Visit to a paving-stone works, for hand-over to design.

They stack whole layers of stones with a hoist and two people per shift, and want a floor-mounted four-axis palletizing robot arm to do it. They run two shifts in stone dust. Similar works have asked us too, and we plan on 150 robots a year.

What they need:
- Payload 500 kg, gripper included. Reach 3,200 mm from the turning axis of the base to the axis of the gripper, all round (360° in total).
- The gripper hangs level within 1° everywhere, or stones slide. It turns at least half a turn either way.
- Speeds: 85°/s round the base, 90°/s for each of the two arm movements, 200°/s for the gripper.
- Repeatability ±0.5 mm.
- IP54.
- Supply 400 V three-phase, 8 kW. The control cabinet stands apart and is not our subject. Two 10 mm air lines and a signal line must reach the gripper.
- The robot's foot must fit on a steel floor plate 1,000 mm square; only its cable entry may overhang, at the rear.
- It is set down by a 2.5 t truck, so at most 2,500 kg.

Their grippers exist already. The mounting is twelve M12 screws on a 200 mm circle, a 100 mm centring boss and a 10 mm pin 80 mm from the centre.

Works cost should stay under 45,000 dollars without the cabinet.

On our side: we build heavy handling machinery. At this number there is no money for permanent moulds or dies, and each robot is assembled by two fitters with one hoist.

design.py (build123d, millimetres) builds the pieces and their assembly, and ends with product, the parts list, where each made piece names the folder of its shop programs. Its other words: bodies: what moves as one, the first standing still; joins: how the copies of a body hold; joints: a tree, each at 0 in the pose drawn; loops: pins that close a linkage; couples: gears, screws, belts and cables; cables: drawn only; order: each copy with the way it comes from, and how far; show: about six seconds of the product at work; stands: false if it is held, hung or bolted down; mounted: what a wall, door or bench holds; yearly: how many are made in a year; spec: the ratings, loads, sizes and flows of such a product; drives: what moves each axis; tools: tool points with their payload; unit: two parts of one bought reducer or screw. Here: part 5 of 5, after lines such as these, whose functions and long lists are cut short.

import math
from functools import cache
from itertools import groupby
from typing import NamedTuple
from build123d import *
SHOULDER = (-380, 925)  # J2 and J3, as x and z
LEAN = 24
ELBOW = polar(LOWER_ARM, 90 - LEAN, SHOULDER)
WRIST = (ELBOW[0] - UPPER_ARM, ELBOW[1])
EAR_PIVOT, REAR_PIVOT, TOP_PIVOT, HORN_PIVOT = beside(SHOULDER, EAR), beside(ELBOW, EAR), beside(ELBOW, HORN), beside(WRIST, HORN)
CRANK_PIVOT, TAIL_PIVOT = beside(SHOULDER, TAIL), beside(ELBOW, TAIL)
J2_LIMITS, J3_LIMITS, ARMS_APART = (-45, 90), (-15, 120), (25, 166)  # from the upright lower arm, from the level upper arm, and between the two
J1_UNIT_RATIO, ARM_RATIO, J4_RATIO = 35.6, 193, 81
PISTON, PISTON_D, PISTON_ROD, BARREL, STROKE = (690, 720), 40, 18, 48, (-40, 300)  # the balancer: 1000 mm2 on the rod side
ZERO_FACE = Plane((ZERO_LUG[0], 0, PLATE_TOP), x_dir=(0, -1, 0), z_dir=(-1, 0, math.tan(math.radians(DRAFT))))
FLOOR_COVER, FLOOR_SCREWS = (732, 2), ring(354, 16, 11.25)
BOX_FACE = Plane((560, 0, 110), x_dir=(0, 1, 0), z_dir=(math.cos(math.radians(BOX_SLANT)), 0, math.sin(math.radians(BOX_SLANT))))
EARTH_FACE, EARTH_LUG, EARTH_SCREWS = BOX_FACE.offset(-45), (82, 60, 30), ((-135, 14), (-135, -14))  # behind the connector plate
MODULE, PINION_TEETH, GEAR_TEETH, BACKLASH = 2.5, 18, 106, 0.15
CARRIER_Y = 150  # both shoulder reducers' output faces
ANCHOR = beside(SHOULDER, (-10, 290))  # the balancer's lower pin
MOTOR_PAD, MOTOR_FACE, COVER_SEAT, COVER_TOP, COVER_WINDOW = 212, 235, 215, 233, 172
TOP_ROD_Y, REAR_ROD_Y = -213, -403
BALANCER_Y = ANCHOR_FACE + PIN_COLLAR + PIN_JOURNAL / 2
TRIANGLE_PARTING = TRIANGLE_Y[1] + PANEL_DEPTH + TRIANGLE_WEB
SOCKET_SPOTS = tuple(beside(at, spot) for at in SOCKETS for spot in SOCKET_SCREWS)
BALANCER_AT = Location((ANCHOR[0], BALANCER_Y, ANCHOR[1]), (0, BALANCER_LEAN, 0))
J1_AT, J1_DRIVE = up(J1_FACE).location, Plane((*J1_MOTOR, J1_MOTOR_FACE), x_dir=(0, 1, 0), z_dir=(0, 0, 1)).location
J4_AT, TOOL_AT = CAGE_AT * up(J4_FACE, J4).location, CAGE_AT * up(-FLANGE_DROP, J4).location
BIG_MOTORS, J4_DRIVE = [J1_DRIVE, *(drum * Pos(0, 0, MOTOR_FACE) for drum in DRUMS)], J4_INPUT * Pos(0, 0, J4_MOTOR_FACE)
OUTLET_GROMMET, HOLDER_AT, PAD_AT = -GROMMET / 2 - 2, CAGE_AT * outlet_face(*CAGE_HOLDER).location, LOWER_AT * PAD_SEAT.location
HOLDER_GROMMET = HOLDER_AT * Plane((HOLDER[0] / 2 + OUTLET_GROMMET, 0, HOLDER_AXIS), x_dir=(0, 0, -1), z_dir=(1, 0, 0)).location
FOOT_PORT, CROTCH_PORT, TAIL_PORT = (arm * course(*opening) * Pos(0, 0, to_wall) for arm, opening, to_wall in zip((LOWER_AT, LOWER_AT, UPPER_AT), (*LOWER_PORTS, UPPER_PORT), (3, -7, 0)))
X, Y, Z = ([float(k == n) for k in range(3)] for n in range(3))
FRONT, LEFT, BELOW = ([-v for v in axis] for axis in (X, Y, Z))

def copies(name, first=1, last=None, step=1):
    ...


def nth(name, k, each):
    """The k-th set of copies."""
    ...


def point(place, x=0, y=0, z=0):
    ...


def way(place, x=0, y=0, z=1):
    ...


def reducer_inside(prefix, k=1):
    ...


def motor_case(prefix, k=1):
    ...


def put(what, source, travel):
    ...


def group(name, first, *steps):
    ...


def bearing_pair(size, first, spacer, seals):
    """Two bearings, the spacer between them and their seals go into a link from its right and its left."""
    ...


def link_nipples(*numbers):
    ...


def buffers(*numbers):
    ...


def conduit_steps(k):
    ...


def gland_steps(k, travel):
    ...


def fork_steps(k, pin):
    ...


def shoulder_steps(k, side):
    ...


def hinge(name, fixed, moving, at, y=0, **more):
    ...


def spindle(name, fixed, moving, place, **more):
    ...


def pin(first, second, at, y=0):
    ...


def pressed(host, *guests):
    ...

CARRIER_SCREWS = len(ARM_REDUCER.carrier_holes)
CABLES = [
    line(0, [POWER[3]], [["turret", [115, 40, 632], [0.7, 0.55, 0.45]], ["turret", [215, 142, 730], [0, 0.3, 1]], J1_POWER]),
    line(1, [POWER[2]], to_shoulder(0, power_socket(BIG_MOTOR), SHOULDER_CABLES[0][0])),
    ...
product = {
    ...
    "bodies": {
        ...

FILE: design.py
        "lower arm": ["Lower arm-1", *reducer_inside("Shoulder", 1), *nth("Shoulder carrier screw", 1, CARRIER_SCREWS), "Dowel-2", "Foot bearing outer-1", "Elbow shaft-1", "Elbow bush-1", "Triangle stub-1",
                      *nth("Elbow screw", 1, 2), *nth("Stub screw", 1, 12), *nth("Large cone", 1, 2), *nth("Medium cone", 4, 2), *copies("End plate", 4, 5), *copies("End plate screw", 19, 30),
                      "Elbow spacer-1", "Triangle spacer-1", "Arm grommet-1", "Elbow grommet-1", "Core plug-1", "Conduit elbow-1", *nth("Conduit screw", 1, 4), "Stop pad-1", *nth("Pad screw", 1, 2)],
        "crank": ["Crank-1", *reducer_inside("Shoulder", 2), *nth("Shoulder carrier screw", 2, CARRIER_SCREWS), "Dowel-3", "Foot bearing inner-1", "Crank pin-1", "Push rod spacer-1", "Fork bush-1", "Bush screw-1",
                  *nth("Fork pin screw", 1, 6), *nth("Medium cone", 1, 2), "Buffer-5"],
        "push rod": ["Push rod-1", *nth("Medium cup", 1, 4), *nth("Medium seal", 1, 4), *copies("Grease nipple", 5, 6)],
        "upper arm": ["Upper arm-1", *nth("Large cup", 1, 2), *nth("Large seal", 1, 2), *nth("Medium cup", 3, 2), *nth("Medium seal", 3, 2), "Fork pin-1", "Push rod spacer-2", "Fork bush-2", "Bush screw-2",
                      *nth("Fork pin screw", 2, 6), *nth("Medium cone", 2, 2), *copies("Elbow grommet", 2, 3), "Core plug-2", *copies("Conduit elbow", 2, 3), *copies("Conduit screw", 5, 12), *copies("Grease nipple", 7, 8)],
        "triangle": ["Triangle-1", *nth("Medium cup", 4, 2), "Medium seal-7", "Hub cover-1", "Pivot cover-1", *nth("Cover screw", 1, 6), *nth("Cover screw", 3, 6), *nth("Small cup", 2, 2), "Small seal-2",
                     "Rod pin-3", "Pin screw-3", "Rod spacer-3", *nth("Small cone", 3, 2), "Pivot cap-2", *nth("Cap screw", 2, 6), *copies("Grease nipple", 9, 10)],
        "rear rod": ["Rear rod-1", *nth("Small cup", 2, 4), "Small seal-3", "Small seal-4", "Small seal-6", "Ear cover-1", *nth("Cover screw", 2, 6), *copies("Grease nipple", 11, 12)],
        "top rod": ["Top rod-1", *nth("Small cup", 1, 2), "Small seal-1", "Small seal-5", "Rod pin-2", "Pin screw-2", "Rod spacer-2", *nth("Small cone", 2, 2), "End plate-1", *nth("End plate screw", 1, 6),
                    "Grease nipple-13"],
        "wrist": ["Wrist cage-1", "Rod pin-1", "Pin screw-1", *nth("Small cone", 1, 2), "Pivot cap-1", *nth("Cap screw", 1, 6), "Wrist pin-1", "Fork bush-3", "Bush screw-3", *nth("Fork pin screw", 3, 6),
                  *nth("Medium cone", 3, 2), "J4 case-1", "J4 O-ring-1", *nth("J4 case screw", 1, 20), *motor_case("Wrist motor"), *nth("J4 motor screw", 1, 4), "Grease nipple-2", "Service bracket-1",
                  *copies("Plate screw", 13, 14), *nth("Air elbow", 1, 2), *nth("Lock nut", 1, 2), "Tool socket-1", "Lock nut-5", "Rod spacer-1", "Wrist spacer-1", "Drain plug-4",
                  "Conduit holder-1", "Elbow grommet-4", *nth("Holder screw", 1, 2)],
        "flange": ["Tool flange-1", *reducer_inside("J4"), "Dowel-4", *nth("Flange screw", 1, 12)],
        "centre gear": ["J1 sun gear-1", "Centre gear-1", *nth("Gear screw", 1, 6), "Gear bearing inner-1"],
        "J1 rotor": ["Motor rotor-1", "Pinion-1", "Pinion screw-1"],
        "J2 rotor": ["Motor rotor-2", "Shoulder input gear-1", "Shoulder input screw-1"],
        "J3 rotor": ["Motor rotor-3", "Shoulder input gear-2", "Shoulder input screw-2"],
        "J4 rotor": ["Wrist motor rotor-1", "J4 input gear-1", "J4 input screw-1"],
        "balancer rod": ["Balancer rod-1"],
        "balancer cylinder": ["Balancer cylinder-1"]},

    "joins": [
        *pressed("J1 carrier-1", "Dowel-1"), *pressed("Shoulder carrier-1", "Dowel-2"), *pressed("Shoulder carrier-2", "Dowel-3"), *pressed("J4 carrier-1", "Dowel-4"),
        *pressed("Base-1", "Harness grommet-1"), *pressed("Battery lid-1", *nth("Standoff", 1, 4)), *pressed("Cable sleeve-1", *nth("Sleeve liner", 1, 2)), *pressed("Centre gear-1", "Gear bearing inner-1"),
        *pressed("Turret-1", "Large seal-3", "Rod pin-4", "Rod pin-5", *nth("Turret grommet", 1, 2), "Harness grommet-2", *copies("Dowel", 5, 6)),
        *pressed("Lower arm-1", "Arm grommet-1", "Elbow grommet-1", "Core plug-1"), *pressed("Crank-1", "Foot bearing inner-1"),
        *pressed("Push rod-1", *nth("Medium cup", 1, 4), *nth("Medium seal", 1, 4)),
        *pressed("Upper arm-1", *nth("Large cup", 1, 2), *nth("Large seal", 1, 2), *nth("Medium cup", 3, 2), *nth("Medium seal", 3, 2), *copies("Elbow grommet", 2, 3), "Core plug-2"),
        *pressed("Triangle-1", *nth("Medium cup", 4, 2), "Medium seal-7", *nth("Small cup", 2, 2), "Small seal-2", "Rod pin-3"),
        *pressed("Rear rod-1", *nth("Small cup", 2, 4), "Small seal-3", "Small seal-4", "Small seal-6"),
        *pressed("Top rod-1", *nth("Small cup", 1, 2), "Small seal-1", "Small seal-5", "Rod pin-2"), *pressed("Wrist cage-1", "Rod pin-1"), *pressed("Conduit holder-1", "Elbow grommet-4")],
    "joints": [
        spindle("J1", "base", "turret", J1_AT, range=[-180, 180]),
        # The controller keeps three limits at once, and each has its stops: J2, J3 (the crank, and with it the upper arm's slope) and the elbow, which is J3 less J2.
        hinge("J2", "turret", "lower arm", SHOULDER, range=[LEAN + limit for limit in J2_LIMITS], after={"elbow": J3_LIMITS[0] - J2_LIMITS[0] - LEAN}),
        hinge("J3", "turret", "crank", SHOULDER, range=list(J3_LIMITS), after={"J2": LEAN + 60}),
        hinge("elbow", "lower arm", "upper arm", ELBOW, range=[90 - LEAN - apart for apart in ARMS_APART[::-1]], after={"J2": LEAN + J3_LIMITS[1] + ARMS_APART[0] - 90}),
        hinge("crank pin", "crank", "push rod", CRANK_PIVOT), hinge("triangle hub", "lower arm", "triangle", ELBOW, TRIANGLE_PARTING),
        hinge("ear pin", "turret", "rear rod", EAR_PIVOT, REAR_ROD_Y), hinge("top pin", "triangle", "top rod", TOP_PIVOT, TRIANGLE_PARTING), hinge("wrist pin", "upper arm", "wrist", WRIST),
        spindle("J4", "wrist", "flange", J4_AT, range=[-360, 360]),
        spindle("centre gear", "turret", "centre gear", J1_AT), spindle("J1 rotor", "turret", "J1 rotor", J1_DRIVE), hinge("J2 rotor", "turret", "J2 rotor", SHOULDER, CARRIER_Y + MOTOR_FACE),
        hinge("J3 rotor", "turret", "J3 rotor", SHOULDER, -CARRIER_Y - MOTOR_FACE), spindle("J4 rotor", "wrist", "J4 rotor", J4_DRIVE),
        hinge("balancer pin", "turret", "balancer rod", ANCHOR, BALANCER_Y),
        {"name": "balancer", "type": "slide", "on": "balancer rod", "moves": "balancer cylinder", "at": point(BALANCER_AT), "axis": way(BALANCER_AT), "range": list(STROKE)}],
    "loops": [pin("push rod", "upper arm", TAIL_PIVOT), pin("rear rod", "triangle", REAR_PIVOT, REAR_ROD_Y), pin("top rod", "wrist", HORN_PIVOT, TOP_ROD_Y), pin("balancer cylinder", "lower arm", ELBOW, BALANCER_Y)],
    "couples": [
        {"follows": "centre gear", "drive": "J1", "ratio": -J1_UNIT_RATIO, "between": ["J1 sun gear-1", "J1 carrier-1"], "unit": True},
        {"follows": "J1 rotor", "drive": "centre gear", "ratio": -GEAR_TEETH / PINION_TEETH, "between": ["Pinion-1", "Centre gear-1"]},
        {"follows": "J2 rotor", "drive": "J2", "ratio": ARM_RATIO, "between": ["Shoulder input gear-1", "Shoulder eccentric shaft-1"], "unit": True},
        {"follows": "J3 rotor", "drive": "J3", "ratio": ARM_RATIO, "between": ["Shoulder input gear-2", "Shoulder eccentric shaft-4"], "unit": True},
        {"follows": "J4 rotor", "drive": "J4", "ratio": J4_RATIO, "between": ["J4 input gear-1", "J4 eccentric shaft-1"], "unit": True}],
    # Weight and payload ask at most 13.4 kN m of J2, of which the balancer takes 7.1, and 7.8 kN m of J3 while the upper arm is level.
    # At J2 and J3 the motors set the ratings: 57 N m, and 2.5 times that at the peak, by 193 and an efficiency of 0.8. Their reducers bear 9 and 22.5 kN m.
    # The J3 motor works the elbow past J2, through crank and push rod at 1 : 1, so it also turns when J2 moves with the elbow held.
    # The motors give their rated torque up to half of the top speed; at long reach the controller lifts the full load more slowly.
    "drives": [
        {"joint": "J1", "by": ["Motor stator-1", "Motor rotor-1"], "rated": 7000, "peak": 17500, "speed": 85, "brake": True},
        {"joint": "J2", "by": ["Motor stator-2", "Motor rotor-2"], "rated": 8800, "peak": 22000, "speed": 90, "brake": True},
        {"joint": "elbow", "with": "J2", "by": ["Motor stator-3", "Motor rotor-3"], "rated": 8800, "peak": 22000, "speed": 90, "brake": True},
        {"joint": "J4", "by": ["Wrist motor stator-1", "Wrist motor rotor-1"], "rated": 1200, "peak": 3600, "speed": 200, "brake": True}],
    "tools": [{"on": "Tool flange-1", "at": point(TOOL_AT), "payload_kg": 500}],
    "cables": CABLES,
    "order": [
        {"put": ["Base-1"]}, group("sleeve", "Cable sleeve-1", put("Sleeve O-ring-1", Z, 250), put("Sleeve liner-1", BELOW, 30), put("Sleeve liner-2", Z, 30)), put("@sleeve", Z, 60),
        put(nth("Sleeve screw", 1, 4), Z, 290), put("Zero plate-1", way(ZERO_FACE), 20), put(nth("Zero screw", 1, 2), way(ZERO_FACE), 20), *gland_steps(1, 220),
        *(put(nth(name, 1, 2), way(EARTH_FACE), 70) for name in ("Toothed washer", "Ring terminal", "Earth screw")),
        group("J1 reducer", ["J1 case-1", "J1 sun gear-1", *reducer_inside("J1")], put("Dowel-1", BELOW, 30), put("J1 O-ring-1", Z, 30), put("Drain plug-1", X, 20), put("Centre gear-1", Z, 30), put(nth("Gear screw", 1, 6), Z, 70),
              put(["Gear bearing outer-1", "Gear bearing inner-1"], Z, 30)),
        group("turret", "Turret-1", put("Large seal-3", BELOW, 250), put("@J1 reducer", BELOW, 200), put(nth("J1 case screw", 1, 24), BELOW, 150), put("Grease nipple-1", Z, 700),
              put("Rod pin-4", LEFT, 60), put("Pin screw-4", Y, 700), put("Rod pin-5", Y, 60), put("Pin screw-5", LEFT, 700),
              put("Turret grommet-1", Y, 70), put("Turret grommet-2", LEFT, 40), *buffers(1, 2, 3, 4)),
        put("@turret", Z, 300), put(nth("J1 carrier screw", 1, 18), BELOW, 280), *gland_steps(2, 800),
        put("Floor gasket-1", BELOW, 20), put("Floor cover-1", BELOW, 20), put(nth("Floor screw", 1, len(FLOOR_SCREWS)), BELOW, 30),
        group("J1 motor", [*motor_case("Motor", 1), "Motor rotor-1"], put("Pinion-1", BELOW, 80), put("Pinion screw-1", BELOW, 90)),
        put("@J1 motor", Z, 800), put(nth("J1 motor screw", 1, 4), Z, 700),
        group("crank", "Crank-1", put(["Foot bearing outer-1", "Foot bearing inner-1"], Y, 60), *buffers(5)),
        group("lower arm", "Lower arm-1", put("Arm grommet-1", way(FOOT_PORT, z=-1), 40), put("Core plug-1", way(CROTCH_PORT), 40),
              put("Stop pad-1", way(PAD_AT), 40), put(nth("Pad screw", 1, 2), way(PAD_AT), 50), put("@crank", LEFT, 250)), put("@lower arm", Z, 700),
        *shoulder_steps(1, Y), *shoulder_steps(2, LEFT), *conduit_steps(1),
        group("upper arm", "Upper arm-1", *bearing_pair("Large", 1, "Elbow spacer-1", (1, 2)), *bearing_pair("Medium", 5, "Wrist spacer-1", (5, 6)), *link_nipples(7, 8),
              *conduit_steps(3), put("Core plug-2", way(TAIL_PORT, z=-1), 40)),
        put("@upper arm", Z, 400), *conduit_steps(2),
        put("Elbow shaft-1", LEFT, 480), put("Elbow bush-1", Y, 130), put("Elbow screw-2", Y, 250), put("Triangle stub-1", LEFT, 50), put("Elbow screw-1", LEFT, 200), put(nth("Stub screw", 1, 12), LEFT, 60),
        group("push rod", "Push rod-1", *bearing_pair("Medium", 1, "Push rod spacer-1", (1, 2)), *bearing_pair("Medium", 3, "Push rod spacer-2", (3, 4)), *link_nipples(5, 6)), put("@push rod", X, 300),
        *fork_steps(1, "Crank pin-1"), *fork_steps(2, "Fork pin-1"),
        group("J4 reducer", ["J4 case-1", *reducer_inside("J4")], put("Dowel-4", BELOW, 30), put("J4 O-ring-1", Z, 30), put("Drain plug-4", X, 20)),
        group("J4 motor", [*motor_case("Wrist motor"), "Wrist motor rotor-1"], put("J4 input gear-1", BELOW, 60), put("J4 input screw-1", BELOW, 60)),
        group("service bracket", "Service bracket-1", put([*nth("Air elbow", 1, 2), "Tool socket-1"], Z, 50), put([*nth("Lock nut", 1, 2), "Lock nut-5"], BELOW, 40)),
        group("conduit holder", "Conduit holder-1", put("Elbow grommet-4", way(HOLDER_GROMMET), 30)),
        group("wrist", "Wrist cage-1", put("Rod pin-1", LEFT, 60), put("Pin screw-1", Y, 80), put("@J4 reducer", BELOW, 80), put(nth("J4 case screw", 1, 20), BELOW, 100),
              put("Tool flange-1", BELOW, 40), put(nth("Flange screw", 1, 12), BELOW, 60), put("Grease nipple-2", Z, 500), put("@J4 motor", Z, 600), put(nth("J4 motor screw", 1, 4), Z, 550),
              put("@service bracket", Y, 30), put(copies("Plate screw", 13, 14), Y, 130), put("@conduit holder", Y, 30), put(nth("Holder screw", 1, 2), Y, 90)),
        put("@wrist", FRONT, 300), *fork_steps(3, "Wrist pin-1"),
        group("top rod", "Top rod-1", *bearing_pair("Small", 1, "Rod spacer-1", (1, 5)), *link_nipples(13), put("Rod pin-2", LEFT, 60), put("Pin screw-2", Y, 100)), put("@top rod", LEFT, 100),
        put("Pivot cap-1", LEFT, 30), put(nth("Cap screw", 1, 6), LEFT, 50),
        group("triangle", "Triangle-1", *bearing_pair("Medium", 7, "Triangle spacer-1", (7,)), *bearing_pair("Small", 3, "Rod spacer-2", (2,)), *link_nipples(9, 10), put("Rod pin-3", LEFT, 60), put("Pin screw-3", Y, 80)),
        put("@triangle", LEFT, 150), put(["End plate-1", "End plate-4"], LEFT, 50), put([*nth("End plate screw", 1, 6), *nth("End plate screw", 4, 6)], LEFT, 60),
        put(["Pivot cover-1", "Hub cover-1"], LEFT, 20), put([*nth("Cover screw", 1, 6), *nth("Cover screw", 3, 6)], LEFT, 30),
        group("rear rod", "Rear rod-1", *bearing_pair("Small", 5, "Rod spacer-3", (3, 6)), *bearing_pair("Small", 7, "Rod spacer-4", (4,)), *link_nipples(11, 12)), put("@rear rod", LEFT, 100),
        put(["End plate-2", "Pivot cap-2"], LEFT, 50), put([*nth("End plate screw", 2, 6), *nth("Cap screw", 2, 6)], LEFT, 60), put("Ear cover-1", LEFT, 20), put(nth("Cover screw", 2, 6), LEFT, 30),
        put(["Balancer rod-1", "Balancer cylinder-1"], Y, 100),
        put("Shim-1", Y, 20), put(["End plate-3", "End plate-5"], Y, 20), put([*nth("End plate screw", 3, 6), *nth("End plate screw", 5, 6)], Y, 40),
        group("connector plate", "Connector plate-1", put([*nth("Harness socket", 1, 2), "Signal socket-1", *nth("Air elbow", 2, 2)], way(BOX_FACE), 50), put(nth("Socket screw", 1, len(SOCKET_SPOTS)), way(BOX_FACE), 50),
              *(put(what, way(BOX_FACE, z=-1), 40) for what in (nth("Lock nut", 2, 2), "Toothed washer-3", "Ring terminal-3", "Earth screw-3"))),
        put("Connector gasket-1", way(BOX_FACE), 20), put("@connector plate", way(BOX_FACE), 60), put(nth("Plate screw", 1, 8), way(BOX_FACE), 30),
        group("battery lid", "Battery lid-1", put(nth("Standoff", 1, 4), Y, 20), put("Battery board-1", LEFT, 20), put(nth("Board screw", 1, 4), LEFT, 20)),
        put("Battery gasket-1", Y, 20), put("@battery lid", Y, 60), put(copies("Plate screw", 9, 12), Y, 30), put("Clamp plate-1", LEFT, 20), put(nth("Clamp screw", 1, 2), LEFT, 30)],
    "show": [
        {"move": {"J2": 62, "elbow": -14}, "seconds": 1.3}, {"move": {"J2": 35, "elbow": -27}, "seconds": 0.9}, {"move": {"J1": 110, "J4": 200}, "seconds": 1.5},
        {"move": {"J2": 78, "elbow": -8}, "seconds": 1.2}, {"move": {"J2": 30, "elbow": -25}, "seconds": 1}, {"move": {"J1": 0, "J2": 0, "elbow": 0, "J4": 0}, "seconds": 1.4}],
    "stands": False,
    "mounted": ["Base-1"],  # on eight anchors, in a fenced cell
    "spec": {"grams": 2083000, "volts": 400, "watts": 8000, "ip": 54, "mates": [["Tool flange-1", "PCD 200"]],
             "loads": [{"on": "Tool flange-1", "newtons": 4900, "way": BELOW, "at": point(TOOL_AT)}]}}
